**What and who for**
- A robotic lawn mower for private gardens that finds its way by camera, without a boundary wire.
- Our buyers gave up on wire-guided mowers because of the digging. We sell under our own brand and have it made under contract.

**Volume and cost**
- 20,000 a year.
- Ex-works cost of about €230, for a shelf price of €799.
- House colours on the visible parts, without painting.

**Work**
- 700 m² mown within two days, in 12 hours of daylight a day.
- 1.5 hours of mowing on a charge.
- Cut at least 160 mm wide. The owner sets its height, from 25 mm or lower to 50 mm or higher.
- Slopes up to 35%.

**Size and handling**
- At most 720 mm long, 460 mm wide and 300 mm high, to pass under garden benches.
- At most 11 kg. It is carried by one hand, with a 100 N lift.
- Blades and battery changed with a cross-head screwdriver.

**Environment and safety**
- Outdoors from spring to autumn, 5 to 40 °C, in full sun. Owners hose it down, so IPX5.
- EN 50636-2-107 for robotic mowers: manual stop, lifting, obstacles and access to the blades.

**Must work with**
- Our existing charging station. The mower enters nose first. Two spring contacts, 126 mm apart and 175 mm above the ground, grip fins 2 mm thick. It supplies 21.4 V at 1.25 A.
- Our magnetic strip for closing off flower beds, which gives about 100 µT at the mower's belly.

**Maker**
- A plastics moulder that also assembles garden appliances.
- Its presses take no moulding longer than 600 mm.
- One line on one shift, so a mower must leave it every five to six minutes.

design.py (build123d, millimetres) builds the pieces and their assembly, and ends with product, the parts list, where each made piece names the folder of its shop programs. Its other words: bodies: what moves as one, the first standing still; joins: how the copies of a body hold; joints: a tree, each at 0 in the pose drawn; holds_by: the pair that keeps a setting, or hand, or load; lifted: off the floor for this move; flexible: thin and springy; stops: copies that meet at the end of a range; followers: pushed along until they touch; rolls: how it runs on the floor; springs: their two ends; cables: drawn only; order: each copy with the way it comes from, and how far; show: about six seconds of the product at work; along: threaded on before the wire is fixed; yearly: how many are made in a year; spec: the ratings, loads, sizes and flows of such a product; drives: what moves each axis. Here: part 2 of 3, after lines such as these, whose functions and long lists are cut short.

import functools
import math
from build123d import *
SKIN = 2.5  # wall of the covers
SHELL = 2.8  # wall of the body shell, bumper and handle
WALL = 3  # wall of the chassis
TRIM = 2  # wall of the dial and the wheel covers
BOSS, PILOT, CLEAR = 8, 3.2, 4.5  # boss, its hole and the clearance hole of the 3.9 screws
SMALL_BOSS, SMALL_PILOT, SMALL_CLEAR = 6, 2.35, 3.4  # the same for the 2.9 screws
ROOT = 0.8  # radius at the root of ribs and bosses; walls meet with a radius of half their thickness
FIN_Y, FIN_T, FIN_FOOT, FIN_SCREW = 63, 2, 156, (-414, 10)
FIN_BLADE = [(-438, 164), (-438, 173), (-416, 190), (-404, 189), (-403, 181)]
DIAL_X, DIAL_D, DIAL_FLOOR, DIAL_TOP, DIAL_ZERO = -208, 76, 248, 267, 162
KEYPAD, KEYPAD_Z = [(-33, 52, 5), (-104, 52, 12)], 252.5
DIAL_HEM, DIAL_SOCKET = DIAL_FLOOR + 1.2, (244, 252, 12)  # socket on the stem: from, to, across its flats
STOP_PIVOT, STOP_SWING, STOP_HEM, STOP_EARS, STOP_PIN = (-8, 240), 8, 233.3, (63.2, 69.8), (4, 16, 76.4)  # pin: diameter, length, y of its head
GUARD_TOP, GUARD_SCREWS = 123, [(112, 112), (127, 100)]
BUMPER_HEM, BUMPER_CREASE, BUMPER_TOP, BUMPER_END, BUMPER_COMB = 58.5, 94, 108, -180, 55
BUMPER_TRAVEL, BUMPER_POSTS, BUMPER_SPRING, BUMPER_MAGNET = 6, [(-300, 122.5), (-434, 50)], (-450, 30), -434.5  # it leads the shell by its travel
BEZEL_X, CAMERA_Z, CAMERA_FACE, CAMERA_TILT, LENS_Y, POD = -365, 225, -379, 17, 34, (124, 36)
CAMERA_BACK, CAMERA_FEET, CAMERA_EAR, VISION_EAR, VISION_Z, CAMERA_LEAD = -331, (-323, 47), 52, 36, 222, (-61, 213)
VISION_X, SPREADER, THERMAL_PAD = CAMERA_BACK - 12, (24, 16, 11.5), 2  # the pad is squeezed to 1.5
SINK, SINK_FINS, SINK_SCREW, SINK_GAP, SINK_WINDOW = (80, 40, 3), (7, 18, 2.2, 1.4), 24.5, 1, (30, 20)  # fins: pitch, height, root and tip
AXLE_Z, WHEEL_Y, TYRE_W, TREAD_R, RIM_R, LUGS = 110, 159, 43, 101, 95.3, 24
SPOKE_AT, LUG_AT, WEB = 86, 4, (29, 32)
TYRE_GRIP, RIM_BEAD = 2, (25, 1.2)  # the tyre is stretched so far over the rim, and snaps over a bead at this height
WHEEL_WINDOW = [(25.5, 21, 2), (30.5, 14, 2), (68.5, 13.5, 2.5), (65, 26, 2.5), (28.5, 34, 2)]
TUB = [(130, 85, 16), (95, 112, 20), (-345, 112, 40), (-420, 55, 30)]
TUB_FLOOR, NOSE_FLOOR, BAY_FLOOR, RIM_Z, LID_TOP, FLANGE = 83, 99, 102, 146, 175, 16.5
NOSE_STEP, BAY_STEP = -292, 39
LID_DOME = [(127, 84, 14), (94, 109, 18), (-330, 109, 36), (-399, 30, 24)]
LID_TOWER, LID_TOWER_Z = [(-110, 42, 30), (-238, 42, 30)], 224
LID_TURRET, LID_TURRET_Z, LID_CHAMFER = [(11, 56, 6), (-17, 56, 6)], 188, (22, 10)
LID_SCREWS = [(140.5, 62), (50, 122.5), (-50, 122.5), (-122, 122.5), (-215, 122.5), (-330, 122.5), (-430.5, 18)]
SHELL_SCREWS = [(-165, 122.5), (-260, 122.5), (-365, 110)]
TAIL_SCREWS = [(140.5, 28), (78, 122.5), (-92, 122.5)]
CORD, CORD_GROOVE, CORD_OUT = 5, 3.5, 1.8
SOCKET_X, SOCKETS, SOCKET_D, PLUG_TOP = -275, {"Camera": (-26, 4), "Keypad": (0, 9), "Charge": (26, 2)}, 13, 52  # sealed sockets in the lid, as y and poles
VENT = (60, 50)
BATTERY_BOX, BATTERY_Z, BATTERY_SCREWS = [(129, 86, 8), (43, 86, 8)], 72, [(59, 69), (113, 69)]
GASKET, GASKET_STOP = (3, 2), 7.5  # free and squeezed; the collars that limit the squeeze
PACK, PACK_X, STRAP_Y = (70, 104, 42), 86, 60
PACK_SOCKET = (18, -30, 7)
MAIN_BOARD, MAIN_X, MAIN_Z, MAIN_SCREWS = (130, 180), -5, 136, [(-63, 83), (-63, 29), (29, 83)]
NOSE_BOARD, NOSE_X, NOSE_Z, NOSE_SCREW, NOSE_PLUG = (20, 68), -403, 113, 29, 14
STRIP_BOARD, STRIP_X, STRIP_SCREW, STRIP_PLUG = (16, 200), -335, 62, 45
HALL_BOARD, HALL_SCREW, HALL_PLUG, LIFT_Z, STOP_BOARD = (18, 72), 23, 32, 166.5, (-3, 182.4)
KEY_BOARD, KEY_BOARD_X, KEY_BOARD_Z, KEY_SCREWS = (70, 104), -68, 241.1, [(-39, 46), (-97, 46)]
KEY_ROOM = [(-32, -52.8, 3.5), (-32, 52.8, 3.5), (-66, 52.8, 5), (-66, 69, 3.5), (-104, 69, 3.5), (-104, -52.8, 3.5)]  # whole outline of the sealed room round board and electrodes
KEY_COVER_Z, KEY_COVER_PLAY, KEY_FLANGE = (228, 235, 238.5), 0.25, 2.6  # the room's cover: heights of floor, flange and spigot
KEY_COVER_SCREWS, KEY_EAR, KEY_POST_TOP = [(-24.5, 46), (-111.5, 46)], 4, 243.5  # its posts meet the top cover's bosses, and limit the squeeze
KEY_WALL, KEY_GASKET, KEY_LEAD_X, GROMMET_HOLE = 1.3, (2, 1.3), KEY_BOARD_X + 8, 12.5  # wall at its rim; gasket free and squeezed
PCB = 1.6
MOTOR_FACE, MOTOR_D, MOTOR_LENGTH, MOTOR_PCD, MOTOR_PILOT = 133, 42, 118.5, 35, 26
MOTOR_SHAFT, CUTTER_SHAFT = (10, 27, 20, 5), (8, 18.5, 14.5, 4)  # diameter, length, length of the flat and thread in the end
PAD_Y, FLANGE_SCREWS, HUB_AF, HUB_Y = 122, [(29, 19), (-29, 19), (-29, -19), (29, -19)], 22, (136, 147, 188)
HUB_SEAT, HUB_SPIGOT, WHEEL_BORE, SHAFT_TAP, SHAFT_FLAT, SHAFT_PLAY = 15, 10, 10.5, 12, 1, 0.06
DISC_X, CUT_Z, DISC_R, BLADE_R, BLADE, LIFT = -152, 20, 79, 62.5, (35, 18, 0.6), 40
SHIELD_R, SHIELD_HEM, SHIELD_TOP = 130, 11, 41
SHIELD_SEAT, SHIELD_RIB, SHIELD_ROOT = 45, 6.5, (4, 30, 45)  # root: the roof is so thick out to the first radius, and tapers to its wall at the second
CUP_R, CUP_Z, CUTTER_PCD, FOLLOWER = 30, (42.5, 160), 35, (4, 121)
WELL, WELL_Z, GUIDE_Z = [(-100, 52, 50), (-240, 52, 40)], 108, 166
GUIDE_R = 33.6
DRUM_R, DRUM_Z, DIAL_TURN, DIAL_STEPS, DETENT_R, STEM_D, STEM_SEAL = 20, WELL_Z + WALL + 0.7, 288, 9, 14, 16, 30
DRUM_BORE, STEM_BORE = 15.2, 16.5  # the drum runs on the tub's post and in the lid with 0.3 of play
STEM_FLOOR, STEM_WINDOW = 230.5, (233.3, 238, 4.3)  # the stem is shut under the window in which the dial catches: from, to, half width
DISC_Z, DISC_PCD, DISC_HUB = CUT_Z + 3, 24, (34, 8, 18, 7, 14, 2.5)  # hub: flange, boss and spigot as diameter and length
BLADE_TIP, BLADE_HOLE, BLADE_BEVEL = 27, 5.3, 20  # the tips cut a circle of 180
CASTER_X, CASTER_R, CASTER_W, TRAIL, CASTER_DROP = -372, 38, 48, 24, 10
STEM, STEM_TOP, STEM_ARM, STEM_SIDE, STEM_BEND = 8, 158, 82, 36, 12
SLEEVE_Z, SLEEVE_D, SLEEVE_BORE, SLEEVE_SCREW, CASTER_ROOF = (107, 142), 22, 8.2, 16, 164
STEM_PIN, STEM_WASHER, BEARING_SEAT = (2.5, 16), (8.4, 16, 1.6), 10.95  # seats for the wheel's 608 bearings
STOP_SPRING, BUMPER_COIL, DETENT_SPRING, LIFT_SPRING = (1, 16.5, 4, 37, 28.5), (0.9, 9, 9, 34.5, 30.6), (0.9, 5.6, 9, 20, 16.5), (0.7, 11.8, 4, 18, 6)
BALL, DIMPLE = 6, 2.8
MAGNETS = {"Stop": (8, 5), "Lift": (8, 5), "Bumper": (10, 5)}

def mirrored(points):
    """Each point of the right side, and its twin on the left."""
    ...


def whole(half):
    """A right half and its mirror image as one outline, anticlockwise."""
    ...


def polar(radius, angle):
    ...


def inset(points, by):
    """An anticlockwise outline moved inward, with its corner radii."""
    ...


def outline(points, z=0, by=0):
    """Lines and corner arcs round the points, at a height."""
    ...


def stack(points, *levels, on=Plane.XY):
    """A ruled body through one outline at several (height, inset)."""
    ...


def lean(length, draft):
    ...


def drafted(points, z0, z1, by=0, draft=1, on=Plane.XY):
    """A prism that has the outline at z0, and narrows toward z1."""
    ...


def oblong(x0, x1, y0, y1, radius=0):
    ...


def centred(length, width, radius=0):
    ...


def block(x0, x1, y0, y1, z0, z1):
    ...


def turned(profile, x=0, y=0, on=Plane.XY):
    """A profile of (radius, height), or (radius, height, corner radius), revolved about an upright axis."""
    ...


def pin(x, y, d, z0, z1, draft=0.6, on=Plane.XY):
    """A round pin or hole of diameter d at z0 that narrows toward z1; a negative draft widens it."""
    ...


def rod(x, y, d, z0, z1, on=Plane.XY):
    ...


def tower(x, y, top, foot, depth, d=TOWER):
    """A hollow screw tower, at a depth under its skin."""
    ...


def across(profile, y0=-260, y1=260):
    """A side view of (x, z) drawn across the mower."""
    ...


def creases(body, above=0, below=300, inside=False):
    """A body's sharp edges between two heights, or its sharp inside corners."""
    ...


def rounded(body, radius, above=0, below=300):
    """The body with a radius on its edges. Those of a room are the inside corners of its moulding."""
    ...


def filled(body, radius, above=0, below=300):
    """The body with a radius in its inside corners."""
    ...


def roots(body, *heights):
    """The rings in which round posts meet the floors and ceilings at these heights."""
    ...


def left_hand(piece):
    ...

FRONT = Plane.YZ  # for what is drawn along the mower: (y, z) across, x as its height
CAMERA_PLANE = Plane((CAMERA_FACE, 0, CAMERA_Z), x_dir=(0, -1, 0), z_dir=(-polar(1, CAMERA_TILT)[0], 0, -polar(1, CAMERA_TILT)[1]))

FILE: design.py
def make_stereo_camera():
    with BuildPart() as camera:
        add(CAMERA_PLANE * drafted(oblong(-45, 45, -9, 9, 3), -20, -10, 0, 0))
        add([turned([(0, -11), (7.5, -11), (7.5, -2), (6, -2), (4, -3.5), (2.5, -2.9), (0, -2.6)], y, 0, CAMERA_PLANE) for y in (LENS_Y, -LENS_Y)])
        add(drafted(oblong(-CAMERA_EAR - 4.5, CAMERA_EAR + 4.5, CAMERA_Z - 4.5, CAMERA_Z + 4.5, 4), BEZEL_X, BEZEL_X + 2, 0, 0, FRONT))
        add([rod(y, CAMERA_Z, SMALL_CLEAR, BEZEL_X - 1, BEZEL_X + 3, FRONT) for y in (CAMERA_EAR, -CAMERA_EAR)], mode=Mode.SUBTRACT)
    return camera.part


def make_vision_module():
    with BuildPart() as module:
        with BuildSketch():
            RectangleRounded(2 * VISION_EAR + 8, 30, 2)
            with GridLocations(2 * VISION_EAR, 0, 2, 1):
                Circle(SMALL_CLEAR / 2, mode=Mode.SUBTRACT)
        extrude(amount=-PCB)
        Box(*SPREADER, align=(Align.CENTER, Align.CENTER, Align.MIN))  # the processor lies under its heat spreader
    return module.part


def sink_section():
    """Across the fins, which taper; two are left out for the screws."""
    (width, _, base), (pitch, high, root, tip) = SINK, SINK_FINS
    places = [x for x in (pitch * (k - 5.5) for k in range(12)) if abs(x) != SINK_SCREW]
    fins = [p for x in places[::-1] for p in ((x + root / 2, base, 0.4), (x + tip / 2, base + high, 0.6), (x - tip / 2, base + high, 0.6), (x - root / 2, base, 0.4))]
    return [(-width / 2, 0, 0.4), (width / 2, 0, 0.4), *fins[1:-1]]


def make_heat_sink():
    with BuildPart() as sink:
        extrude(Plane.XZ * Face(outline(sink_section())), SINK[1] / 2, both=True)
        add([rod(x, 0, SMALL_CLEAR, -1, SINK[2] + 1) for x in (SINK_SCREW, -SINK_SCREW)], mode=Mode.SUBTRACT)
    return sink.part


def sink_gasket_outline():
    return centred(SINK_WINDOW[0] + 10, SINK_WINDOW[1] + 10, 7)


def make_sink_gasket():
    with BuildPart() as gasket:
        extrude(Face(outline(sink_gasket_outline()), [outline(centred(*SINK_WINDOW, 2))]), 1.5, dir=(0, 0, 1))
    return gasket.part


def make_thermal_pad():
    with BuildPart() as pad:
        Box(*SPREADER[:2], THERMAL_PAD, align=(Align.CENTER, Align.CENTER, Align.MAX))
    return pad.part


def fin_flat():
    """The fin's upright part, down to where its foot is bent."""
    (x0, _), *_, (x1, _) = FIN_BLADE
    x, low = FIN_SCREW[0], FIN_FOOT + 2 * FIN_T
    return [(x + 7, low, 0), (x + 7, low + 3, 1), (x1, low + 3, 1), (x1, FIN_BLADE[3][1], 3), (*FIN_BLADE[2], 4), (*FIN_BLADE[1], 4), (x0, low + 1.5, 1), (x - 7, low + 1.5, 1), (x - 7, low, 0)]


def make_charging_fin():
    x, hole = FIN_SCREW
    with BuildPart() as fin:
        extrude(Plane.XZ * Face(outline(fin_flat())), FIN_T / 2, both=True)
        with BuildSketch(Plane.YZ.offset(x)):  # the foot
            with Locations((1.5 * FIN_T, FIN_FOOT + 2 * FIN_T)):
                Circle(2 * FIN_T)
                Circle(FIN_T, mode=Mode.SUBTRACT)
                Rectangle(10, 10, align=Align.MAX, mode=Mode.INTERSECT)
            with Locations((1.5 * FIN_T, FIN_FOOT)):
                Rectangle(hole + 3, FIN_T, align=Align.MIN)
        extrude(amount=7, both=True)
        add(rod(x, hole, SMALL_CLEAR, FIN_FOOT - 1, FIN_FOOT + 3), mode=Mode.SUBTRACT)
    return fin.part


def make_keypad_film():
    with BuildPart() as film:
        extrude(Face(outline(whole(KEYPAD), 0, 0.5)), 0.2, dir=(0, 0, 1))
    return film.part


@functools.cache
def keypad_cover_form(depth):
    floor, seat, _ = KEY_COVER_Z
    tray = drafted(KEY_ROOM, seat + 2 * depth, floor + depth, KEY_COVER_PLAY + depth)
    return rounded(tray, 1.5 * TRIM - depth, below=floor + depth + 0.1)


@functools.cache
def make_keypad_cover():
    """It shuts the keypad's board off from the wheel wells. Its spigot centres it in the top cover's wall, and holds the gasket."""
    floor, seat, top = KEY_COVER_Z
    (rear, y), (front, _) = KEY_COVER_SCREWS
    with BuildPart() as cover:
        add(keypad_cover_form(0))
        add(drafted(KEY_ROOM, seat, seat - TRIM, -KEY_FLANGE))
        add([drafted(oblong(front - KEY_EAR, rear + KEY_EAR, at - KEY_EAR, at + KEY_EAR, 3), seat, seat - TRIM) for at in (y, -y)])
        fillet(creases(cover.part, inside=True), TRIM / 2)
        add(stack(KEY_ROOM, (seat, KEY_COVER_PLAY), (top - 0.6, KEY_COVER_PLAY + 0.05), (top, KEY_COVER_PLAY + 0.65)))  # spigot with its lead-in
        add([pin(x, y, SMALL_BOSS, KEY_POST_TOP, seat, -0.6) for x, y in mirrored(KEY_COVER_SCREWS)])
        add(keypad_cover_form(TRIM), mode=Mode.SUBTRACT)
        add([rod(KEY_LEAD_X, 0, GROMMET_HOLE, floor - 1, seat), *(pin(x, y, SMALL_CLEAR, seat - TRIM, KEY_POST_TOP, -0.6) for x, y in mirrored(KEY_COVER_SCREWS))], mode=Mode.SUBTRACT)
    return cover.part


def make_keypad_gasket():
    with BuildPart() as gasket:
        extrude(Face(outline(KEY_ROOM, 0, -KEY_FLANGE), [outline(KEY_ROOM, 0, KEY_COVER_PLAY)]), KEY_GASKET[0], dir=(0, 0, 1))
    return gasket.part


@functools.cache
def dial_form(depth):
    """The grip lies along x."""
    r, hem = DIAL_D / 2, DIAL_HEM
    disc = turned([(0, hem - depth), (r - depth, hem - depth), (r - 0.2 - depth, 252 - 0.8 * depth), (20, 255 - depth), (0, 256 - depth)])
    levels = ((250 - 2 * depth, 37, 10), (DIAL_TOP - 8 - 0.5 * depth, 31.5, 9), (DIAL_TOP - 3 - 0.6 * depth, 26.5, 8), (DIAL_TOP - 0.8 - 0.9 * depth, 23.5, 7), (DIAL_TOP - depth, 20.5, 5.5))
    grip = Solid.make_loft([outline(oblong(-a, a, -b, b, b - 1), z, depth * (1 if b > 7 else 0.5)) for z, a, b in levels], ruled=True)
    dial = disc.fuse(grip)
    return filled(rounded(dial, TRIM / 2, hem) if depth == TRIM else dial, TRIM / 2 + depth, hem)


@functools.cache
def make_height_dial():
    foot, top, flats = DIAL_SOCKET
    outer = pin(0, 0, STEM_D + 4.3, foot, DIAL_TOP, -0.55).intersect(drafted(oblong(-12, 12, -flats / 2 - 2.3, flats / 2 + 2.3), foot, DIAL_TOP, 0, -0.55)).solids()[0]
    inner = pin(0, 0, STEM_D - 0.2, foot - 1, DIAL_TOP).intersect(drafted(oblong(-12, 12, -flats / 2, flats / 2), foot - 1, DIAL_TOP, -0.07, 0.55)).solids()[0]
    with BuildPart() as dial:
        add(dial_form(0))
        add(dial_form(TRIM), mode=Mode.SUBTRACT)
        add(outer.cut(inner).intersect(dial_form(TRIM / 2).fuse(rod(0, 0, 30, foot - 1, DIAL_HEM))).solids())  # the socket turns the stem
        add([drafted(oblong(-4, 4, -2.9, 2.9), foot, DIAL_TOP - 1, 0, -0.55), drafted(oblong(-8.5, 8.5, -0.8, 0.8), top + 1, DIAL_TOP - 1, 0, -0.55)])
        for side in (1, -1):  # two prongs hold it on, and let go at a pull of about 30 N
            prong = [(1.6, foot + 1), (1.6, 234), (3.1, 234), (4, 237), (4, 237.65), (3.4, STEM_WINDOW[1]), (3.4, foot + 1)]
            add(across([(side * x, z) for x, z in prong], -2.9, 2.9))
        add(drafted(oblong(-1.9, 1.9, -4, 4), 233, DIAL_TOP - 2.3, 0, 0.55), mode=Mode.SUBTRACT)
    return dial.part


def rim_radius(z):
    """The rim is drafted both ways from its bead."""
    return RIM_R + lean(TYRE_W - RIM_BEAD[0], 0.55) - lean(z - RIM_BEAD[0], 0.55)


def rim_bead(less=0):
    """The tyre rides up its ramp from the inner side, and can't come back over its shoulder"""
    z, high = RIM_BEAD
    r = rim_radius(z) - less
    return [(r - 0.02, z - 1.6), (r + high, z - 0.4), (r + high, z + 0.4), (r - 0.01, z + 0.5)]


def tyre_dogs(by=0):
    """Six dogs of the tyre lie in notches of the rim"""
    return [Rot(0, 0, 60 * k) * drafted(oblong(RIM_R - 4.5 - 20 * by, RIM_R + 1, -6 - by, 6 + by), -by, 5 + by, 0, 3) for k in range(6)]


@functools.cache
def make_tyre():
    middle, tip = TYRE_W / 2, AXLE_Z
    lug = lambda z, end, less: Wire.make_polygon([(x, y, z) for x, y in whole([(end, 1.4 - less), (TREAD_R + 1.4 - less, 2.7 - less), (TREAD_R - 3.4, 6.4 - less)])])
    rows = [Solid.make_loft([lug(middle, tip, 0), lug(edge - 2 * way, tip - 0.3, 0.3), lug(edge - 0.3 * way, tip - 4, 0.35)], ruled=True) for edge, way in ((0, -1), (TYRE_W, 1))]
    with BuildPart() as tyre:
        add(turned([(rim_radius(0) - TYRE_GRIP, 0), (TREAD_R - 2.5, 0), (TREAD_R - 2, middle), (TREAD_R, middle), (TREAD_R - 0.5, TYRE_W - 1), (TREAD_R - 1.5, TYRE_W),
                    (RIM_R, TYRE_W), (rim_radius(RIM_BEAD[0]) - TYRE_GRIP + 0.15, TYRE_W - 5), *rim_bead(TYRE_GRIP)[::-1]]))
        add([Rot(0, 0, (k + (1 - row) / 2) * 360 / LUGS) * rows[row] for k in range(LUGS) for row in (0, 1)])
        add(tyre_dogs())
    return tyre.part


def hexagon(flats):
    return [polar(flats / math.sqrt(3), 30 + 60 * k) for k in range(6)]


@functools.cache
def make_wheel_body():
    low, high = WEB
    bore = RIM_R - 2.8
    with BuildPart() as wheel:
        add(turned([(3.3, low), (bore - 0.6, low), (bore + 0.4, 0.3), (rim_radius(0.3), 0.3), *rim_bead(), (RIM_R, TYRE_W), (bore + 0.2, TYRE_W),
                    (bore - 0.55, 39), (bore - 0.6, 38), (bore + 0.1, 37.3), (bore, high), (3.3, high)]))  # the bead holds the cover
        add(drafted(hexagon(HUB_AF + 7.5), low + 1, 4, 0, 0.55))
        add([Rot(0, 0, 30 + 60 * k) * Solid.make_loft([outline(oblong(13, bore + 1, -w, w), z) for z, w in ((low + 1, 1.1), (6, 0.85))], ruled=True) for k in range(6)])
        add([stack(hexagon(HUB_AF + 0.1), (low, 0), (4.8, -0.24), (3.8, -1.2)), rod(0, 0, WHEEL_BORE, low - 1, high + 1)], mode=Mode.SUBTRACT)
        add(tyre_dogs(0.1), mode=Mode.SUBTRACT)
    return wheel.part


@functools.cache
def cover_form(depth):
    """The left wheel's cover: a dish, a raised star and five windows."""
    foot, edge, floor = WEB[1] - depth, RIM_R - 3.55, 36.5 - depth
    crest, hollow = TRIM / 2 * (depth == TRIM), TRIM / 2 * (not depth)  # radii of the inside corners on the back, and on the face
    dish = turned([(0, foot), (edge - depth, foot), (edge - depth - 0.2, 42 - depth, crest), (83.5 + 0.3 * depth, 43.4 - depth, crest), (81.5 + 0.4 * depth, 40.6 - depth, hollow),
                   (78.5 + 0.4 * depth, 40.2 - depth, crest), (75.5 + 0.6 * depth, floor, hollow), (0, floor)])
    windows = [Rot(0, 0, 72 * k) * stack(WHEEL_WINDOW, (foot - 0.5, 0.4), (WEB[1] + 5, -3.2 - 1.9 * depth)) for k in range(5)]
    spoke = [(*polar(27, -19), 4.7 * crest), (85, -2.1, 0), (85, 2.1, 0), (*polar(27, 19), 4.7 * crest)]
    star = stack([(*tuple(Vector(x, y).rotate(Axis.Z, 72 * k))[:2], r) for k in range(5) for x, y, r in spoke], (foot + 0.1 * (not depth), 0.95 * depth - 4.4), (48, 0.95 * depth))
    star = star.intersect(turned([(0, 22), (84, 22), (84, 41 - depth), (27 - 2.5 * depth, 47 - 0.9 * depth), (0, 47.6 - depth)])).solids()[0]
    if crest:
        return rounded(dish.cut(*windows), crest, floor - 0.1, floor + 0.1).fuse(rounded(star, crest, 38))
    if hollow:
        root = filled(star.fuse(rod(0, 0, 2 * RIM_R, floor - 1, floor)), hollow, floor - 0.1, floor + 0.1)
        dish = dish.fuse(root.intersect(rod(0, 0, 155, floor - 1, floor + 1.1)).solids()[0])
    return dish.cut(*windows).fuse(star)


@functools.cache
def make_left_wheel_cover():
    edge = RIM_R - 3.55
    with BuildPart() as cover:
        add(cover_form(0))
        add(turned([(edge - 1, 33), (edge - 0.1, 33), (edge + 0.65, 36), (edge + 0.65, 37.2), (edge - 0.2, 38), (edge - 1, 38)]))  # snap bead
        add(block(edge + 0.05, edge + 2, -15, 15, 32, 39), mode=Mode.SUBTRACT)  # a flat keeps the gate's scar off the rim
        add(cover_form(TRIM), mode=Mode.SUBTRACT)
    return cover.part


def make_right_wheel_cover():
    return left_hand(make_left_wheel_cover())


def caster_half(male):
    half = CASTER_W / 2
    joint = [(CASTER_R - 3, -2.5), (CASTER_R - 1.5, -2.5), (CASTER_R - 1.5, 0)] if male else [(CASTER_R - 3.05, 2.5), (CASTER_R - 1.5, 2.5), (CASTER_R - 1.5, 0)]
    with BuildPart() as part:
        with BuildSketch(Plane.XZ):
            with BuildLine():
                Polyline((CASTER_R - 3.1, 4), *joint, (CASTER_R, 0))
                Spline((CASTER_R, 0), (CASTER_R - 3, 14), (25, half), tangents=[(-0.02, 1), (-1, 0.15)])
                Polyline((25, half), (11.7, half), (11.2, half - 1), (BEARING_SEAT + lean(7, 0.55), 20), (BEARING_SEAT, 13), (9.6, 13), (9.5, 11.7), (9.6, 10.5), (13.4, 10.5), (13.6, half - 3), (24.5, half - 3))
                Spline((24.5, half - 3), (CASTER_R - 5.6, 12.7), (CASTER_R - 3.1, 4), tangents=[(1, -0.15), (0.12, -1)])
            make_face()
        revolve(axis=Axis.Z)
    return part.part


def make_caster_half_male():
    return caster_half(True)


def make_caster_half_female():
    return caster_half(False)


def stem_corners():
    return [(0, 0, STEM_TOP), (0, 0, STEM_ARM), (0, STEM_SIDE, STEM_ARM), (-TRAIL, STEM_SIDE, CASTER_R), (-TRAIL, 0.5 - CASTER_W / 2, CASTER_R)]


def stem_pins():
    """Heights of the cross pins: one carries the nose, the other ends the drop."""
    return SLEEVE_Z[0] - LIFT_SPRING[4] - STEM_WASHER[2] - STEM_PIN[0] / 2, SLEEVE_Z[1] + CASTER_DROP + STEM_PIN[0] / 2


def make_caster_stem():
    with BuildPart() as stem:
        with BuildLine():
            FilletPolyline(*stem_corners(), radius=STEM_BEND)
        with BuildSketch(Plane.XY.offset(STEM_TOP)):
            Circle(STEM / 2)
        sweep()
        chamfer([e for f in stem.faces().filter_by(GeomType.PLANE) for e in f.edges()], 0.5)
        add([rod(0, z, STEM_PIN[0], -STEM, STEM, SIDE) for z in stem_pins()], mode=Mode.SUBTRACT)
    return stem.part


def sleeve_screws():
    return [(CASTER_X + side * SLEEVE_SCREW, 0) for side in (1, -1)]


def make_caster_sleeve():
    """The stem turns and slides in it. Its cup and four ribs centre it in the tub's blind tower."""
    (low, high), foot = SLEEVE_Z, NOSE_FLOOR - SKIN
    with BuildPart() as sleeve:
        add(drafted(centred(2 * SLEEVE_SCREW + 10, SLEEVE_D + 4, 9), foot, NOSE_FLOOR))
        add([pin(0, 0, SLEEVE_D, NOSE_FLOOR, low + SKIN, 0.55), pin(0, 0, STEM + 5, high, low + 1, -0.55)])
        rib = Solid.make_loft([outline(oblong(5.5, SLEEVE_D / 2 - 0.03 - lean(z - NOSE_FLOOR, 0.55), -w, w), z) for z, w in ((low + 1, 1.05), (high, 0.72))], ruled=True)
        add([Rot(0, 0, a) * rib for a in range(45, 360, 90)])
        add(turned([(0, foot), (8.8, foot), (8.6, low), (SLEEVE_BORE / 2 + 0.3, low), (SLEEVE_BORE / 2, low + 0.3), (SLEEVE_BORE / 2, high), (0, high)]), mode=Mode.SUBTRACT)
        add([rod(x - CASTER_X, y, SMALL_CLEAR, foot - 1, NOSE_FLOOR + 1) for x, y in sleeve_screws()], mode=Mode.SUBTRACT)
    return sleeve.part


SIDE = Plane.XZ  # for what is drawn across the mower: (x, z), with -y as its height


def posts():
    """Posts for the boards: x, y, floor, top."""
    return [*((x, y, TUB_FLOOR, MAIN_Z) for x, y in mirrored(MAIN_SCREWS)), *((CASTER_X, y, NOSE_FLOOR, LIFT_Z) for y in (HALL_SCREW, -HALL_SCREW)),
            *((x, y, NOSE_FLOOR, NOSE_Z) for x, y in mirrored([(NOSE_X, NOSE_SCREW), (STRIP_X, STRIP_SCREW)]))]


@functools.cache
def tub_form(depth):
    tub = stack(whole(TUB), (RIM_Z + depth, depth), (TUB_FLOOR + depth, depth + 1.1))
    nose = across([(-450, 70), (NOSE_STEP + 14 + 0.4 * depth, 70), (NOSE_STEP + 0.6 * depth, NOSE_FLOOR + depth), (-450, NOSE_FLOOR + depth)])
    bay = across([(150, 70), (BAY_STEP - 1 - depth, 70), (BAY_STEP - depth, BAY_FLOOR + depth), (150, BAY_FLOOR + depth)])
    return tub.cut(nose, bay, drafted(whole(WELL), WELL_Z + depth, 70, -depth, -2), tower(DIAL_X, 0, 121, 100, WALL - depth, 14.4))


def tub_holes_above():
    """Blind holes that open upward."""
    holes = [pin(x, y, PILOT + 0.15, RIM_Z + 1, RIM_Z - 12) for x, y in mirrored(LID_SCREWS)]
    holes += [pin(x, y, SMALL_PILOT + 0.1, top + 1, top - 9.5) for x, y, _, top in posts()]
    holes += [pin(x, y, 5.4, RIM_Z + 1, BUMPER_TOP + 12.5) for x, y in mirrored(BUMPER_POSTS)]
    holes.append(pin(DIAL_X - DETENT_R, 0, BALL + 0.4, WELL_Z + WALL + 1, detent_floor(), 0.3))
    return holes


def tub_holes_below():
    """Blind holes that open downward."""
    holes = [pin(x, y, 6.2 if top > RIM_Z else 4.4, floor - 1, top - 12) for x, y, floor, top in posts() if top - floor > 20]
    holes += [pin(x, y, PILOT + 0.15, BUMPER_TOP - 4, BUMPER_TOP + 10) for x, y in mirrored(BUMPER_POSTS)]
    holes += [pin(x, y, PILOT + 0.15, GUARD_TOP - 1, RIM_Z - WALL) for x, y in mirrored(GUARD_SCREWS)]
    holes += [pin(x, y, PILOT + 0.15, BAY_FLOOR - 1, BAY_FLOOR + 12) for x, y in mirrored(BATTERY_SCREWS)]
    holes += [pin(x, y, SMALL_PILOT + 0.1, NOSE_FLOOR - 1, NOSE_FLOOR + 8) for x, y in sleeve_screws()]
    return [*holes, pin(CASTER_X, 0, SLEEVE_D + 0.2, NOSE_FLOOR - 1, CASTER_ROOF, 0.55)]


def motor_port(side):
    r = MOTOR_D / 2 + 2
    return turned([(radius, -side * y) for radius, y in ((0, PAD_Y + 1), (r + 1.4, PAD_Y + 1), (r, PAD_Y - 0.4), (r - 0.2, 102), (0, 102))], 0, AXLE_Z, SIDE)


def ball_height():
    return DRUM_Z + DIMPLE - BALL / math.sqrt(2)


def ball_seat():
    """The ball sits in the spring's last coil."""
    wire, outer, *_ = DETENT_SPRING
    return ball_height() - math.sqrt((BALL / 2) ** 2 - (outer / 2 - wire) ** 2)


def detent_floor():
    return ball_seat() - DETENT_SPRING[4]


def battery_opening():
    x, y = PACK[0] / 2 + 3, PACK[1] / 2 + 3
    half = [(x, y, 3), (10, y, 2), (10, STRAP_Y + 8, 4), (-10, STRAP_Y + 8, 4), (-10, y, 2), (-x, y, 3)]
    return [(PACK_X + a, b, r) for a, b, r in whole(half)]


def guide_bore():
    """A drafted bore with six straight ribs that guide the cup, and a slot that keeps its finger from turning."""
    low, high, half = WELL_Z - 1, GUIDE_Z + 1, FOLLOWER[0] / 2 + 0.2
    ribs = [Pos(DISC_X, 0) * Rot(0, 0, a) * drafted(oblong(CUP_R - 2, CUP_R + 4, -2, 2), low - 1, high + 1, 0, 0.55) for a in range(30, 360, 60)]
    slot = drafted(oblong(DISC_X - CUP_R - 5, DISC_X - CUP_R + 2, -half, half), FOLLOWER[1] - 4, high, 0, -0.55)
    return [pin(DISC_X, 0, 2 * CUP_R + 1.8, low, high, -0.55).cut(*ribs).fuse(rod(DISC_X, 0, 2 * CUP_R + 0.6, low, high)), slot]


def webs(at, angle, start, end, foot):
    """A web under the flange that ties a post to the wall, and its twin on the left."""
    web = drafted(oblong(start, end, -1.3, 1.3), RIM_Z - 1, foot, 0, 0.55)
    return [Pos(at[0], side * at[1]) * Rot(0, 0, side * angle) * web for side in (1, -1)]


def cord_groove():
    groove = drafted(whole(TUB), RIM_Z + 1, RIM_Z - CORD_GROOVE, -CORD_OUT - 3.2).cut(drafted(whole(TUB), RIM_Z + 2, RIM_Z - 5, 3.2 - CORD_OUT, -1))
    return rounded(groove, ROOT, below=RIM_Z - CORD_GROOVE + 0.1)

@functools.cache
def make_chassis_tub():
    wall = TUB[1][1] - 2.2
    with BuildPart() as room:
        add(rounded(tub_form(WALL), WALL / 2, below=WELL_Z))
        ribs = [oblong(x - 0.8, x + 0.8, *span) for x in (-130, -175, -220) for span in ((44 + 4 * (x > -200), wall), (-wall, -44 - 4 * (x > -200)))]
        ribs += [oblong(CASTER_X + 12, NOSE_STEP + 50, -0.8, 0.8), oblong(-45.8, -44.2, -wall, wall)]
        add([drafted(rib, WELL_Z + (1 if rib[0][0] < -50 else -12), TUB_FLOOR + 1, 0, -0.6) for rib in ribs], mode=Mode.SUBTRACT)
        fillet(creases(room.part, below=WELL_Z + 2), ROOT)
        add([pin(x, y, SMALL_BOSS + 0.5, top, floor, -1) for x, y, floor, top in posts() if top <= RIM_Z], mode=Mode.SUBTRACT)
        add([pin(x, y, BOSS, BAY_FLOOR + 14.5, BAY_FLOOR, -0.6) for x, y in mirrored(BATTERY_SCREWS)], mode=Mode.SUBTRACT)
        add([*(pin(x, y, SMALL_BOSS, NOSE_FLOOR + 10.5, NOSE_FLOOR, -0.6) for x, y in sleeve_screws()), pin(DISC_X, 0, 2 * GUIDE_R, GUIDE_Z, WELL_Z, -0.6)], mode=Mode.SUBTRACT)
    with BuildPart() as tub:
        add(tub_form(0))
        add([drafted(whole(TUB), RIM_Z, RIM_Z - WALL, -FLANGE), drafted(whole(TUB), RIM_Z - 1, RIM_Z - 6.5, -7.3, 3)])
        fillet([e for e in creases(tub.part, inside=True) if not e.is_closed], WALL / 2)
        add([pin(x, y, BOSS, RIM_Z - 14.5, RIM_Z - 1, -0.6) for x, y in mirrored(LID_SCREWS)])
        add([pin(x, y, BOSS, GUARD_TOP, RIM_Z - 1, -0.6) for x, y in mirrored(GUARD_SCREWS)])
        add([turned([(0, BUMPER_TOP - SHELL - 0.05), (3.5, BUMPER_TOP - SHELL - 0.05), (3.5, BUMPER_TOP + 0.45), (5.2, BUMPER_TOP + 0.45), (5.6, RIM_Z), (0, RIM_Z)], x, y) for x, y in mirrored(BUMPER_POSTS)])
        add([*webs(BUMPER_POSTS[0], -90, 0, 13, BUMPER_TOP + 2), *webs(BUMPER_POSTS[1], 0, 0, 19, BUMPER_TOP + 2), *(web for at in GUARD_SCREWS for web in webs(at, -127.6, -5.5, 12, GUARD_TOP))])
        for side in (1, -1):  # seats of the motor flanges
            add(pin(0, AXLE_Z, MOTOR_D + 12.6, -side * PAD_Y, -side * wall, -0.6, SIDE))
            add([pin(x, AXLE_Z + z, BOSS, -side * PAD_Y, -side * wall, -0.6, SIDE) for x, z in FLANGE_SCREWS])
            tie = drafted(oblong(25, 32, -1, 1), -side * (PAD_Y - 1), -side * wall, 0, -0.6)
            add([SIDE * (Pos(0, AXLE_Z) * Rot(0, 0, math.degrees(math.atan2(z, x))) * tie) for x, z in FLANGE_SCREWS])
        add(turned([(CUP_R + 5.2, WELL_Z - 9), (CUP_R + 7.9, WELL_Z - 9), (CUP_R + 8, WELL_Z + 1), (CUP_R + 5.1, WELL_Z + 1)], DISC_X))  # spigot of the bellows
        fillet(roots(tub.part, WELL_Z), 0.5)  # the bellows' cuff ends so far under the roof
        add(pin(DIAL_X - DETENT_R, 0, BALL + 4.5, detent_floor() - 2.5, WELL_Z + 1, -0.6))
        add(room.part, mode=Mode.SUBTRACT)
        add([pin(x, y, SMALL_BOSS + 1.5, top, floor + 1, -1) for x, y, floor, top in posts() if top > RIM_Z])
        add(pin(CASTER_X, 0, SLEEVE_D + 4.5, CASTER_ROOF + 2, NOSE_FLOOR + 1, -0.55))  # the caster's tower is shut at the top, and needs no seal
        add(turned([(CUP_R, RIM_Z), (GUIDE_R + lean(GUIDE_Z - RIM_Z, 0.6), RIM_Z), (GUIDE_R, GUIDE_Z), (CUP_R, GUIDE_Z)], DISC_X))
        rings = roots(tub.part, *(floor + WALL for floor in (TUB_FLOOR, NOSE_FLOOR, BAY_FLOOR, WELL_Z)))
        fillet([e for e in rings if abs(e.arc_center.X - DIAL_X) > 1], ROOT)  # the drum runs on its post down to the floor
        add([*tub_holes_above(), *tub_holes_below(), cord_groove(), *guide_bore(), motor_port(1), motor_port(-1)], mode=Mode.SUBTRACT)
        add([pin(x, AXLE_Z + z, PILOT + 0.15, -side * (PAD_Y + 1), -side * (PAD_Y - 10.5), on=SIDE) for x, z in FLANGE_SCREWS for side in (1, -1)], mode=Mode.SUBTRACT)
        add([rod(x, y, CLEAR, RIM_Z - 8, RIM_Z + 1) for x, y in mirrored(SHELL_SCREWS + TAIL_SCREWS)], mode=Mode.SUBTRACT)
        add([rod(x, y, 8.4, RIM_Z - 8, RIM_Z - WALL) for x, y in mirrored(SHELL_SCREWS + TAIL_SCREWS)], mode=Mode.SUBTRACT)
        add(drafted(battery_opening(), BAY_FLOOR - 1, BAY_FLOOR + WALL + 1, 0, 0), mode=Mode.SUBTRACT)
    return tub.part


def make_seal_cord():
    path = outline(whole(TUB), 0, -CORD_OUT)
    with BuildPart() as cord:
        with BuildSketch(Plane(path.position_at(0), z_dir=path.tangent_at(0))):
            Circle(CORD / 2)
        sweep(path=path)
    return cord.part


@functools.cache
def lid_form(depth):
    (run, drop), tail, top = LID_CHAMFER, LID_DOME[0][0], LID_TOP - 1.1 * depth
    dome = drafted(whole(LID_DOME), LID_TOP - depth, RIM_Z + 1 - 2 * depth, depth + 0.6, -2)
    dome = dome.cut(across([(tail - 2 * run, top + drop), (tail + run, top - 2 * drop), (tail + run, top + drop)]))
    dome = dome.fuse(*(drafted(whole(plan), z - depth, LID_TOP - 6, depth, -1.5) for plan, z in ((LID_TOWER, LID_TOWER_Z), (LID_TURRET, LID_TURRET_Z))))
    return filled(rounded(dome, 1.5 * SKIN - depth, RIM_Z + WALL), SKIN / 2 + depth)


def stem_bore():
    return turned([(0, 215), (STEM_BORE / 2, 215), (STEM_BORE / 2, LID_TOWER_Z), (STEM_SEAL / 2, LID_TOWER_Z), (STEM_SEAL / 2, LID_TOWER_Z + 7), (STEM_SEAL / 2 + 0.6, LID_TOWER_Z + 8), (0, LID_TOWER_Z + 8)], DIAL_X)


@functools.cache
def make_chassis_lid():
    with BuildPart() as lid:
        add(drafted(whole(TUB), RIM_Z, RIM_Z + WALL, -FLANGE))
        add(lid_form(0))
        fillet(creases(lid.part, inside=True), WALL / 2)
        add(lid_form(SKIN), mode=Mode.SUBTRACT)
        add(turned([(0, 216.1), (11, 216.1), (11.1, LID_TOWER_Z - 1), (17.6, LID_TOWER_Z - 1), (17.5, LID_TOWER_Z + 7.6), (0, LID_TOWER_Z + 7.6)], DIAL_X))
        fillet(roots(lid.part, LID_TOWER_Z, LID_TOWER_Z - SKIN), ROOT)
        add([rod(x, y, CLEAR, RIM_Z - 1, RIM_Z + 4) for x, y in mirrored(LID_SCREWS + SHELL_SCREWS + TAIL_SCREWS)], mode=Mode.SUBTRACT)
        for y in (HALL_SCREW, -HALL_SCREW):  # the stop bar's Hall board hangs inside the turret, on blind bosses
            add([pin(STOP_BOARD[0], y, SMALL_BOSS, LID_TURRET_Z + 7.5, LID_TURRET_Z - 1, -1), pin(STOP_BOARD[0], y, SMALL_BOSS, STOP_BOARD[1] + PCB, LID_TURRET_Z - 1, -1)])
            add(pin(STOP_BOARD[0], y, SMALL_PILOT + 0.1, STOP_BOARD[1], LID_TURRET_Z + 5.5), mode=Mode.SUBTRACT)
        add([stem_bore(), rod(*VENT, 12, LID_TOP - 4, LID_TOP + 1), *(rod(SOCKET_X, y, SOCKET_D + 0.2, LID_TOP - 4, LID_TOP + 1) for y, _ in SOCKETS.values())], mode=Mode.SUBTRACT)
    return lid.part


@functools.cache
def tray_form(depth):
    tray = drafted(whole(BATTERY_BOX), BAY_FLOOR - GASKET[1] + depth, BATTERY_Z + depth, depth, 2)
    tray = tray.cut(*[tower(x, y, BAY_FLOOR - GASKET[1], 60, SKIN - depth, 14) for x, y in mirrored(BATTERY_SCREWS)])
    return rounded(tray, SKIN / 2, below=BATTERY_Z + SKIN + 0.1) if depth == SKIN else tray


def pack_top():
    return BATTERY_Z + SKIN + 2 + PACK[2]


def strap_holes(below):
    return [pin(PACK_X, y, 4.6, BATTERY_Z - 1, pack_top() - 16) if below else pin(PACK_X, y, PILOT + 0.15, pack_top() + 1, pack_top() - 13.5) for y in (STRAP_Y, -STRAP_Y)]


@functools.cache
def make_battery_lid():
    (x1, *_), (x0, *_) = BATTERY_BOX
    with BuildPart() as lid:
        add(tray_form(0))
        add([drafted(oblong(x0 + 5, x1 - 2, y - 1.1, y + 1.1), BATTERY_Z + 1, BATTERY_Z - 6, 0, 2) for y in (-80, -48, -16, 16, 48, 80)])
        fillet([e for e in creases(lid.part, below=BATTERY_Z + 0.1, inside=True) if e.length > 20 and abs(e.center().Y) < 80], ROOT)
        add([tray_form(SKIN), drafted(oblong(x1 - 1.5, x1 + 2, -1.2, 1.2), BATTERY_Z + 7, BATTERY_Z - 1, 0, -2)], mode=Mode.SUBTRACT)  # with a nick in the rear edge
        add([rod(x, y, GASKET_STOP, BAY_FLOOR - 3, BAY_FLOOR) for x, y in mirrored(BATTERY_SCREWS)])
        add([pin(PACK_X, y, BOSS, pack_top(), BATTERY_Z + 1, -0.8) for y in (STRAP_Y, -STRAP_Y)])
        x, y = PACK[0] / 2 + 0.1, PACK[1] / 2 + 0.1
        guides = [oblong(PACK_X + a, PACK_X + b, c - 0.9, c + 0.9) for a, b in ((x, x + 6), (-x - 6, -x)) for c in (30, -30)]
        guides += [oblong(PACK_X + c - 0.9, PACK_X + c + 0.9, a, b) for a, b in ((y, y + 7), (-y - 7, -y)) for c in (14, -14)]
        add([drafted(guide, BATTERY_Z + 1, BATTERY_Z + 17, 0, 0.55) for guide in guides])  # they locate the pack
        add([*strap_holes(True), *strap_holes(False), *(rod(x, y, CLEAR, BAY_FLOOR - 6, BAY_FLOOR + 1) for x, y in mirrored(BATTERY_SCREWS))], mode=Mode.SUBTRACT)
    return lid.part


def gasket_opening():
    x, y = PACK[0] / 2 + 2, PACK[1] / 2 + 5
    return [(PACK_X + a, b, 3) for a, b in whole([(x, y), (12, y), (12, STRAP_Y + 12), (-12, STRAP_Y + 12), (-12, y), (-x, y)])]


def make_battery_gasket():
    with BuildPart() as gasket:
        extrude(Face(outline(whole(BATTERY_BOX)), [outline(gasket_opening())]), GASKET[0], dir=(0, 0, 1))
        add([rod(x, y, GASKET_STOP + 0.5, -1, 4) for x, y in mirrored(BATTERY_SCREWS)], mode=Mode.SUBTRACT)
    return gasket.part


def make_battery_pad():
    with BuildPart() as pad:
        with BuildSketch():
            RectangleRounded(*PACK[:2], 4)
        extrude(amount=3)
    return pad.part


def make_battery_strap():
    with BuildPart() as strap:
        with BuildSketch():
            RectangleRounded(14, 2 * STRAP_Y + 14, 4)
            with GridLocations(0, 2 * STRAP_Y, 1, 2):
                Circle(CLEAR / 2, mode=Mode.SUBTRACT)
        extrude(amount=1.5)
    return strap.part


def make_battery():
    with BuildPart() as pack:
        Box(*PACK, align=(Align.CENTER, Align.CENTER, Align.MAX))
        fillet(pack.edges().filter_by(Axis.Y), 8)
        x, y, high = PACK_SOCKET  # keyed socket for plus, minus and thermistor
        add([block(x - 4, x + 4, y - 7, y + 7, 0, high), block(x + 4, x + 5.5, y - 2, y + 2, 0, high)])
    return pack.part


def bolt_circle(diameter, count=4, start=45):
    return [polar(diameter / 2, start + 360 * k / count) for k in range(count)]


@functools.cache
def make_motor_flange():
    face, r = MOTOR_FACE - PAD_Y, MOTOR_D / 2
    with BuildPart() as flange:
        add(drafted(oblong(-35, 35, -28, 28, 7), 0, 4))
        add(turned([(0, 3), (r + 3.4, 3), (r + 3.2, face + 3.5), (15.6, face + 3.5), (15.5, face + 12), (0, face + 12)]))
        fillet(creases(flange.part, inside=True), WALL / 2)
        add([pin(x, y, 8, face + 12, face + 1, -0.6) for x, y in bolt_circle(MOTOR_PCD)])
        add(turned([(0, 0), (r + 0.6, 0), (r + 0.4, face), (MOTOR_PILOT / 2 + 0.05, face), (MOTOR_PILOT / 2 + 0.05, face + 2.5), (12, face + 2.5), (12, face + 4.3), (13, face + 4.3), (13, face + 11.4), (13.5, face + 12), (0, face + 12)]), mode=Mode.SUBTRACT)
        add(turned([(23.9, 0), (26.7, 0), (26.7, 1.5), (23.9, 1.5)]), mode=Mode.SUBTRACT)  # groove of the 48 x 2 O-ring
        fillet(roots(flange.part, 1.5, face), 0.4)  # ring and motor leave room for no more
        add([pin(x, y, 4.4, face - 1, face + 13, -0.55) for x, y in bolt_circle(MOTOR_PCD)], mode=Mode.SUBTRACT)
        add([rod(x, y, CLEAR, -1, 5) for x, y in FLANGE_SCREWS], mode=Mode.SUBTRACT)
    return flange.part


def motor_case(diameter, length, pilot, holes, shaft):
    """A motor's face is on z = 0, its body below, with M4 holes; a keyed socket stands on its back."""
    with BuildPart() as case:
        add(turned([(0, -length), (6, -length), (7, 6.5 - length), (diameter / 2 - 1, 6.5 - length), (diameter / 2, 7.5 - length), (diameter / 2, 0), (pilot / 2, 0), (pilot / 2, 2), (shaft / 2 + 0.05, 2), (shaft / 2 + 0.05, -18), (0, -18)]))
        add(block(-17, -11, -7, 7, 3.5 - length, 7 - length))
        add([rod(x, y, 4, -10, 1) for x, y in holes], mode=Mode.SUBTRACT)
    return case.part


def motor_shaft(diameter, length, flat, thread):
    with BuildPart() as shaft:
        add(turned([(0, -17.95), (diameter / 2, -17.95), (diameter / 2, length - 0.5), (diameter / 2 - 0.5, length), (0, length)]))
        add([block(diameter / 2 - SHAFT_FLAT, diameter, -5, 5, length - flat, length + 1), rod(0, 0, thread, length - SHAFT_TAP, length + 1)], mode=Mode.SUBTRACT)
    return shaft.part


def shaft_seat(shaft, face):
    """The D-shaped bore for a motor's shaft, which points down from a face; its floor bears on the shaft's end."""
    diameter, length, flat, _ = shaft
    r, floor = (diameter + SHAFT_PLAY) / 2, face - length
    return rod(0, 0, 2 * r, floor, face).cut(block(r - SHAFT_FLAT, diameter, -5, 5, floor - 1, floor + flat - 0.5))


def cutter_holes(start):
    """Three of the cutter motor's six holes hold it in its cup, and the other three hold the shield."""
    return bolt_circle(CUTTER_PCD, 3, start)


def make_wheel_motor():
    return motor_case(MOTOR_D, MOTOR_LENGTH, MOTOR_PILOT, bolt_circle(MOTOR_PCD), MOTOR_SHAFT[0])


def make_wheel_motor_shaft():
    return motor_shaft(*MOTOR_SHAFT)


def make_cutter_motor():
    return motor_case(48, 72, 22, cutter_holes(0) + cutter_holes(60), CUTTER_SHAFT[0])


def make_cutter_motor_shaft():
    return motor_shaft(*CUTTER_SHAFT)


def hub_profile(stock=0):
    """Round the hexagon's corners, from the seal's seat to the spigot."""
    sleeve, length, r, corner = HUB_Y[1] - HUB_Y[0], HUB_Y[2] - HUB_Y[0], HUB_SEAT / 2 + stock, HUB_AF / 2 + 1.5
    end = length + WEB[1] - WEB[0]
    return [(r - 0.35, 0), (r, 1.5), (r, sleeve), (corner - 2, sleeve), (corner, sleeve + 1), (corner, length - 1), (corner - 2, length), (HUB_SPIGOT / 2, length), (HUB_SPIGOT / 2, end - 0.3),
            (HUB_SPIGOT / 2 - 0.3, end), (0, end)]


def make_wheel_hub():
    """The wheel's screw draws it onto the shaft's end through its spigot, so that no plastic is in the grip."""
    with BuildPart() as hub:
        add(turned([(0, 0), *hub_profile()]))
        add(drafted(hexagon(HUB_AF), -1, hub_profile()[-1][1] + 1, 0, 0), mode=Mode.INTERSECT)
        add([shaft_seat(MOTOR_SHAFT, HUB_Y[0] - MOTOR_FACE).mirror(Plane.XY), rod(0, 0, MOTOR_SHAFT[3] + 0.5, 0, 70)], mode=Mode.SUBTRACT)
    return hub.part


def ramp_lead():
    return LIFT * 360 / DIAL_TURN


def stem_window(side):
    low, high, half = STEM_WINDOW
    return drafted(oblong(-half, half, low, high), 0, side * 12, 0, -1, FRONT)


@functools.cache
def make_height_drum():
    """A left-handed helical ramp lifts the cup's finger, which lies on +x; the block between its ends stops the dial."""
    base, (finger, height), over = DRUM_Z, FOLLOWER, 12
    start = height - finger / 2 * math.hypot(1, ramp_lead() / (2 * math.pi * (DRUM_R - 3))) - ramp_lead() * over / 360
    rails = [Rot(0, 0, over) * Edge.make_helix(ramp_lead(), ramp_lead() * (DIAL_TURN + 2 * over) / 360, r, center=(0, 0, start), lefthand=True) for r in (DRUM_R - 6, DRUM_R + 4)]
    gap, (foot, top, flats) = 360 - DIAL_TURN, DIAL_SOCKET
    sector = inset([(0, 0), (60, 0), polar(60, gap)], finger / 2 + 0.02)
    rim = height + LIFT + 6
    stop = stack(sector, *((z, (z - height) * lean(1, 0.55)) for z in (base, rim + 10)))
    with BuildPart() as drum:
        add(turned([(DRUM_R - 3.1, base + 1), (DRUM_R + 0.6, base + 1), (DRUM_R + 0.05, rim), (DRUM_R - 2.5, rim)]))
        add(Solid.extrude(Face.make_surface_from_curves(*rails), (0, 0, 70)).cut(stop), mode=Mode.SUBTRACT)
        add(turned([(DRUM_BORE / 2 + 0.3, base), (DRUM_R + 0.64, base), (DRUM_R + 0.59, base + 3.6), (10.3, base + 3.6), (9.3, 216), (STEM_D / 2 + 0.09, 216), (STEM_D / 2 - 0.25, top - 1), (STEM_D / 2 - 0.75, top),
                    (0, top), (0, STEM_FLOOR), (5.28, STEM_FLOOR), (5.45, 214), (6.5, 212), (DRUM_BORE / 2, base + 0.5)]))
        slot = drafted(oblong(-3.5, 3.5, -3, 3), 237, top + 1, 0, -0.55).fuse(drafted(oblong(-4.4, 4.4, -3.2, 3.2), foot - 1, top + 1, 0, -0.55))
        add([cut.rotate(Axis.Z, DIAL_ZERO) for cut in (slot, *(drafted(oblong(-10, 10, *sorted((side * flats / 2, side * 12))), foot, top + 1, 0, -0.55) for side in (1, -1)))], mode=Mode.SUBTRACT)
        add([stem_window(1), stem_window(-1)], mode=Mode.SUBTRACT)
        add([turned([(0, base - 1), (DIMPLE + 1, base - 1), (1, base + DIMPLE - 1), (0, base + DIMPLE - 1)], *polar(DETENT_R, 180 - k * DIAL_TURN / (DIAL_STEPS - 1))) for k in range(DIAL_STEPS)], mode=Mode.SUBTRACT)
    return drum.part


def cup_room():
    low, high = CUP_Z
    holes = [rod(x, y, CLEAR, low - 1, low + 4) for x, y in cutter_holes(0) + cutter_holes(60)]
    groove = turned([(21.3, low + WALL - 1.15), (23.3, low + WALL - 1.15), (23.3, low + 4), (21.3, low + 4)])  # for the 43 x 1.5 O-ring
    return pin(0, 0, 2 * CUP_R - 7, low + WALL, high + 1, -0.55).fuse(rod(0, 0, 22.2, low - 1, low + 4), groove, *holes)


@functools.cache
def make_motor_cup():
    (low, high), (finger, height) = CUP_Z, FOLLOWER
    reach = DIAL_X - DISC_X + DRUM_R - 6
    with BuildPart() as cup:
        add(turned([(0, low), (CUP_R - 1, low), (CUP_R, low + 1), (CUP_R, high), (0, high)]))
        add([block(reach, 1 - CUP_R, -finger / 2, finger / 2, height, height + 10), rod(0, height, finger, reach, 1 - CUP_R, FRONT)])
        add(cup_room(), mode=Mode.SUBTRACT)
    return cup.part


def bellows_line():
    """The inside of the bellows, from its flange up to its cuff."""
    low, high, folds = CUP_Z[0], WELL_Z - 10, 4
    zigzag = [(CUP_R + (14.5 if k % 2 else 6.5), low + 2 + (high - low - 4) * k / (2 * folds)) for k in range(2 * folds + 1)]
    return [*zigzag, (CUP_R + 7.9, high), (CUP_R + 8, WELL_Z - 0.5)]


def make_bellows():
    inside, low = bellows_line(), CUP_Z[0]
    with BuildPart() as bellows:
        add(turned([(23, low), (CUP_R + 5, low), *inside, *((r + (1.5 if z > WELL_Z - 11 else 1.9), z) for r, z in inside[::-1]), (CUP_R + 5.6, SHIELD_TOP - 0.3), (23, SHIELD_TOP - 0.3)]))
    return bellows.part


def make_bellows_tie():
    with BuildPart() as tie:
        add(turned([(CUP_R + 9.3, 0), (CUP_R + 10.6, 0), (CUP_R + 10.6, 4.8), (CUP_R + 9.3, 4.8)]))
        add(block(-3, 3, CUP_R + 9.8, CUP_R + 15, -0.5, 5.5))
    return tie.part


def shield_plan(front):
    return [(SHIELD_R - 4, 4 - SHIELD_R, SHIELD_R - 4.5), (SHIELD_R - 4, SHIELD_R - 4, SHIELD_R - 4.5), (front, SHIELD_R - 4, 0), (front, 4 - SHIELD_R, 0)]


@functools.cache
def shield_form(depth):
    return stack(shield_plan(-135), (SHIELD_HEM - depth, depth), (SHIELD_TOP - 3 - 0.5 * depth, depth + 1), (SHIELD_TOP - depth, 0.6 * depth + 4))


def shield_hub():
    """The seat on the cup, and under it a ring round the screws' heads, in which the ribs and the thickened roof end"""
    (thick, flat, end), r, roof, foot = SHIELD_ROOT, CUTTER_PCD / 2 + 4.7, SHIELD_TOP - SKIN, SHIELD_TOP - SHIELD_RIB
    root = turned([(r - 1, roof + 1), (r - 1, roof), (r, roof, 0.5), (r + 0.1, foot), (r + SKIN, foot), (r + SKIN + 0.1, SHIELD_TOP - thick), (flat, SHIELD_TOP - thick), (end, roof), (end, roof + 1)])
    return [pin(0, 0, SHIELD_SEAT, CUP_Z[0], SHIELD_TOP - 1, -2), root]


def shield_mouth():
    return across([(-84, SHIELD_HEM - 2), (-112, SHIELD_TOP - 4), (-112, 50), (-150, 50), (-150, SHIELD_HEM - 2)])


@functools.cache
def make_blade_shield():
    rib = Solid.make_loft([outline(oblong(SHIELD_R - 6, end, -w, w), z) for z, end, w in ((SHIELD_HEM + 1, SHIELD_R - 0.5, 1), (SHIELD_TOP - 4, SHIELD_R - 4, 0.7))], ruled=True)
    with BuildPart() as shield:
        add(shield_form(0))
        add(drafted(shield_plan(-135), SHIELD_HEM, SHIELD_HEM + SKIN, -4))
        add([*(Rot(0, 0, a) * rib for a in range(-85, 86, 34)), *(Pos(-48, 0) * Rot(0, 0, a) * rib for a in (90, -90))])
        add([shield_form(SKIN), shield_mouth()], mode=Mode.SUBTRACT)
        add(shield_hub())
        add(turned([(10.5, 35), (12.5, 35), (12.6, CUP_Z[0] - 1), (10.5, CUP_Z[0] - 1)]))  # labyrinth round the hub
        add([Rot(0, 0, a) * drafted(oblong(24, 108, -0.9, 0.9), SHIELD_TOP - 1, SHIELD_TOP - SHIELD_RIB) for a in range(0, 360, 30)])
        add([rod(0, 0, 21, 30, 50), *(rod(x, y, d, 38, 50) for start, d in ((0, CLEAR), (60, 8.4)) for x, y in cutter_holes(start))], mode=Mode.SUBTRACT)
    return shield.part


def make_disc_hub():
    flange, thick, boss_d, rise, spigot, drop = DISC_HUB
    with BuildPart() as hub:
        add(turned([(0, -drop), (spigot / 2, -drop), (spigot / 2, 0), (flange / 2, 0), (flange / 2, thick), (boss_d / 2, thick), (boss_d / 2, thick + rise), (0, thick + rise)]))
        add([shaft_seat(CUTTER_SHAFT, MOTOR_Z - HUB_Z), rod(0, 0, CUTTER_SHAFT[3] + 0.5, -drop, thick)], mode=Mode.SUBTRACT)
        add([rod(x, y, 4, -1, thick + 1) for x, y in bolt_circle(DISC_PCD, 3, 60)], mode=Mode.SUBTRACT)
    return hub.part


@functools.cache
def make_cutting_disc():
    r, pad = DISC_R, CUT_Z + 0.7
    with BuildPart() as disc:
        add(turned([(DISC_HUB[4] / 2 + 0.1, DISC_Z), (r, DISC_Z), (r - 0.2, DISC_Z + 7), (r - 2.4, DISC_Z + 7), (r - 2.6, DISC_Z + WALL), (DISC_HUB[4] / 2 + 0.1, DISC_Z + WALL)]))
        add([turned([(0, pad), (5.4, pad), (5.5, DISC_Z + 1), (5.4, DISC_Z + 6), (0, DISC_Z + 6)], x, y) for x, y in bolt_circle(2 * BLADE_R, 3, 0)])
        add([Rot(0, 0, a) * drafted(oblong(19, r - 2, -0.9, 0.9), DISC_Z + 2, DISC_Z + 6) for a in range(30, 360, 60)])
        add([rod(x, y, 5, CUT_Z, DISC_Z + 8) for x, y in bolt_circle(2 * BLADE_R, 3, 0)], mode=Mode.SUBTRACT)
        add([rod(x, y, CLEAR, CUT_Z, DISC_Z + 8) for x, y in bolt_circle(DISC_PCD, 3, 60)], mode=Mode.SUBTRACT)
    return disc.part


def make_blade():
    length, width, thick = BLADE
    bevel = thick / math.tan(math.radians(BLADE_BEVEL))
    with BuildPart() as blade:
        with BuildSketch(Plane.YZ.offset(BLADE_TIP)):
            Polygon((-width / 2, 0), (width / 2, 0), (width / 2 - bevel, thick), (bevel - width / 2, thick), align=None)
        extrude(amount=-length)
        Cylinder(BLADE_HOLE / 2, 4, mode=Mode.SUBTRACT)
    return blade.part


def board(size, holes):
    with BuildPart() as bare:
        with BuildSketch():
            RectangleRounded(*size, 2)
            with Locations(holes):
                Circle(1.6, mode=Mode.SUBTRACT)
        extrude(amount=PCB)
    return bare.part


MAIN_HOLES, KEY_HOLES = [(x - MAIN_X, y) for x, y in mirrored(MAIN_SCREWS)], [(x - KEY_BOARD_X, y) for x, y in mirrored(KEY_SCREWS)]


def make_main_board():
    return board(MAIN_BOARD, MAIN_HOLES)


def make_keypad_board():
    return board(KEY_BOARD, KEY_HOLES)


def make_nose_board():
    return board(NOSE_BOARD, mirrored([(0, NOSE_SCREW)]))


def make_strip_board():
    return board(STRIP_BOARD, mirrored([(0, STRIP_SCREW)]))


def make_hall_board():
    return board(HALL_BOARD, mirrored([(0, HALL_SCREW)]))


def ring(bore, outside, width):
    with BuildPart() as part:
        with BuildSketch():
            Circle(outside / 2)
            Circle(bore / 2, mode=Mode.SUBTRACT)
        extrude(amount=width)
    return part.part


def coil(wire, outer, _coils, _free, fitted):
    """A coil spring is drawn as the tube that it fills"""
    return ring(outer - 2 * wire, outer, fitted)


def make_stop_spring():
    return coil(*STOP_SPRING)


def make_bumper_spring():
    return coil(*BUMPER_COIL)


def make_detent_spring():
    return coil(*DETENT_SPRING)


def make_lift_spring():
    return coil(*LIFT_SPRING)


def revolved(profile):
    with BuildPart() as part:
        add(turned(profile))
    return part.part


def insert(thread, outside, length):
    return revolved([(thread / 2, 0), (outside / 2, 0), (outside / 2, -length), (thread / 2, -length)])


def magnet(name):
    d, high = MAGNETS[name]
    return revolved([(0, 0), (d / 2, 0), (d / 2, high), (0, high)])


def make_bearing_inner_ring():
    """Of a 608 bearing, with its raceway."""
    return revolved([(4, 0), (6.1, 0), (6.1, 2), (5.4, 2.7), (5.4, 4.3), (6.1, 5), (6.1, 7), (4, 7)])


def make_bearing_outer_ring():
    """Its balls and two sunk seals are drawn as one with it"""
    return revolved([(6.13, 0.4), (9.5, 0.4), (9.5, 0), (11, 0), (11, 7), (9.5, 7), (9.5, 6.6), (6.13, 6.6), (6.13, 4.99), (5.43, 4.29), (5.43, 2.71), (6.13, 2.01)])


def make_stop_pin():
    r, length = STOP_PIN[0] / 2, STOP_PIN[1]
    return revolved([(0, -length), (r - 0.4, -length), (r, 1 - length), (r, 0), (3, 0), (3, 0.5), (2.5, 1), (0, 1)])


def screw(d, length, head, high, point=0.12, socket=0):
    """A pan head with a cross recess, or a cap head with a hexagon socket."""
    top = 0.9 if socket else 0.64
    with BuildPart() as part:
        add(turned([(0, -length), (d / 2 - min(point, 0.4) * d, -length), (d / 2, point * d - length), (d / 2, 0), (head / 2, 0), (head / 2, high * (top - 0.08)), (head / 2 * top, high), (0, high)]))
        with BuildSketch(Plane.XY.offset(high)):
            if socket:
                RegularPolygon(socket / 2, 6, major_radius=False)
            else:
                Rectangle(0.55 * head, 0.13 * head)
                Rectangle(0.13 * head, 0.55 * head)
        extrude(amount=-0.55 * high, mode=Mode.SUBTRACT)
    return part.part


def make_blade_screw():
    with BuildPart() as part:
        add(turned([(0, -3.1), (4.2, -3.1), (5, -2.3), (5, -1.1), (2.5, -1.1), (2.5, 0), (2, 0), (2, 5.5), (1.6, 6), (0, 6)]))
        add([block(-2.2, 2.2, -0.5, 0.5, -4, -1.9), block(-0.5, 0.5, -2.2, 2.2, -4, -1.9)], mode=Mode.SUBTRACT)
    return part.part


def o_ring(bore, cord):
    with BuildPart() as part:
        Torus((bore + cord) / 2, cord / 2)
    return part.part


def lip_seal(shaft, outside):
    """Its air side is on z = 0."""
    r, out = shaft / 2, outside / 2
    return revolved([(r + 1.5, 0), (out - 0.4, 0), (out, 0.7), (out, 7), (out - 1.4, 7), (out - 1.5, 2), (r + 2.1, 2), (r + 2.3, 6.6), (r + 1.5, 6.6), (r, 5), (r + 1.4, 2)])


def nut(thread, flats, z0, z1):
    with BuildPart() as part:
        with BuildSketch(Plane.XY.offset(z0)):
            RegularPolygon(flats / 2, 6, major_radius=False)
            Circle(thread / 2, mode=Mode.SUBTRACT)
        extrude(amount=z1 - z0)
    return part.part


def make_gland():
    """It stands on z = 0 with its sealing ring, and its dome nut is drawn tight on a 4 mm cable."""
    with BuildPart() as gland:
        add(turned([(2, -8), (5.3, -8), (6, -7.3), (6, 0), (7.5, 0), (7.5, 1), (6.2, 1), (6.2, 6), (7.2, 6), (7.2, 16), (6.3, 19.3), (4.5, 21), (2, 21)]))
        add([nut(12, 15, 1, 5), nut(12, 15, 6, 13)])
    return gland.part


def make_grommet():
    """Its flange lies under z = 0, its bead snaps behind the wall, and its cone grips a 4 mm cable."""
    r = GROMMET_HOLE / 2
    return revolved([(2, -8), (3.2, -8), (r, -2.5), (r + 2.5, -1.5), (r + 2.5, 0), (r, 0), (r, TRIM), (r + 0.8, TRIM), (r - 0.3, TRIM + 2), (r - 2, TRIM + 2), (r - 2, -2), (2, -6)])


def make_socket():
    """Its flange lies on z = 0 with its gasket; the nut's thread and the potted tail are below, the plug's thread above."""
    r = SOCKET_D / 2
    return revolved([(0, -13), (4.5, -13), (4.5, -9), (r, -9), (r, 0), (9.75, 0), (9.75, 2.5), (7.5, 2.5), (7.5, 10), (5.5, 10), (5.5, 3), (0, 3)])


def make_plug():
    """As it sits on its socket: coupling ring, body and gland nut."""
    return revolved([(0, 3.5), (5.4, 3.5), (5.4, 10), (7.5, 10), (7.5, 3), (9.4, 3), (9.4, 17), (8, 17), (8, 39), (8.5, 39), (8.5, 48), (6, PLUG_TOP), (2.2, PLUG_TOP), (2.2, PLUG_TOP - 10), (0, PLUG_TOP - 10)])
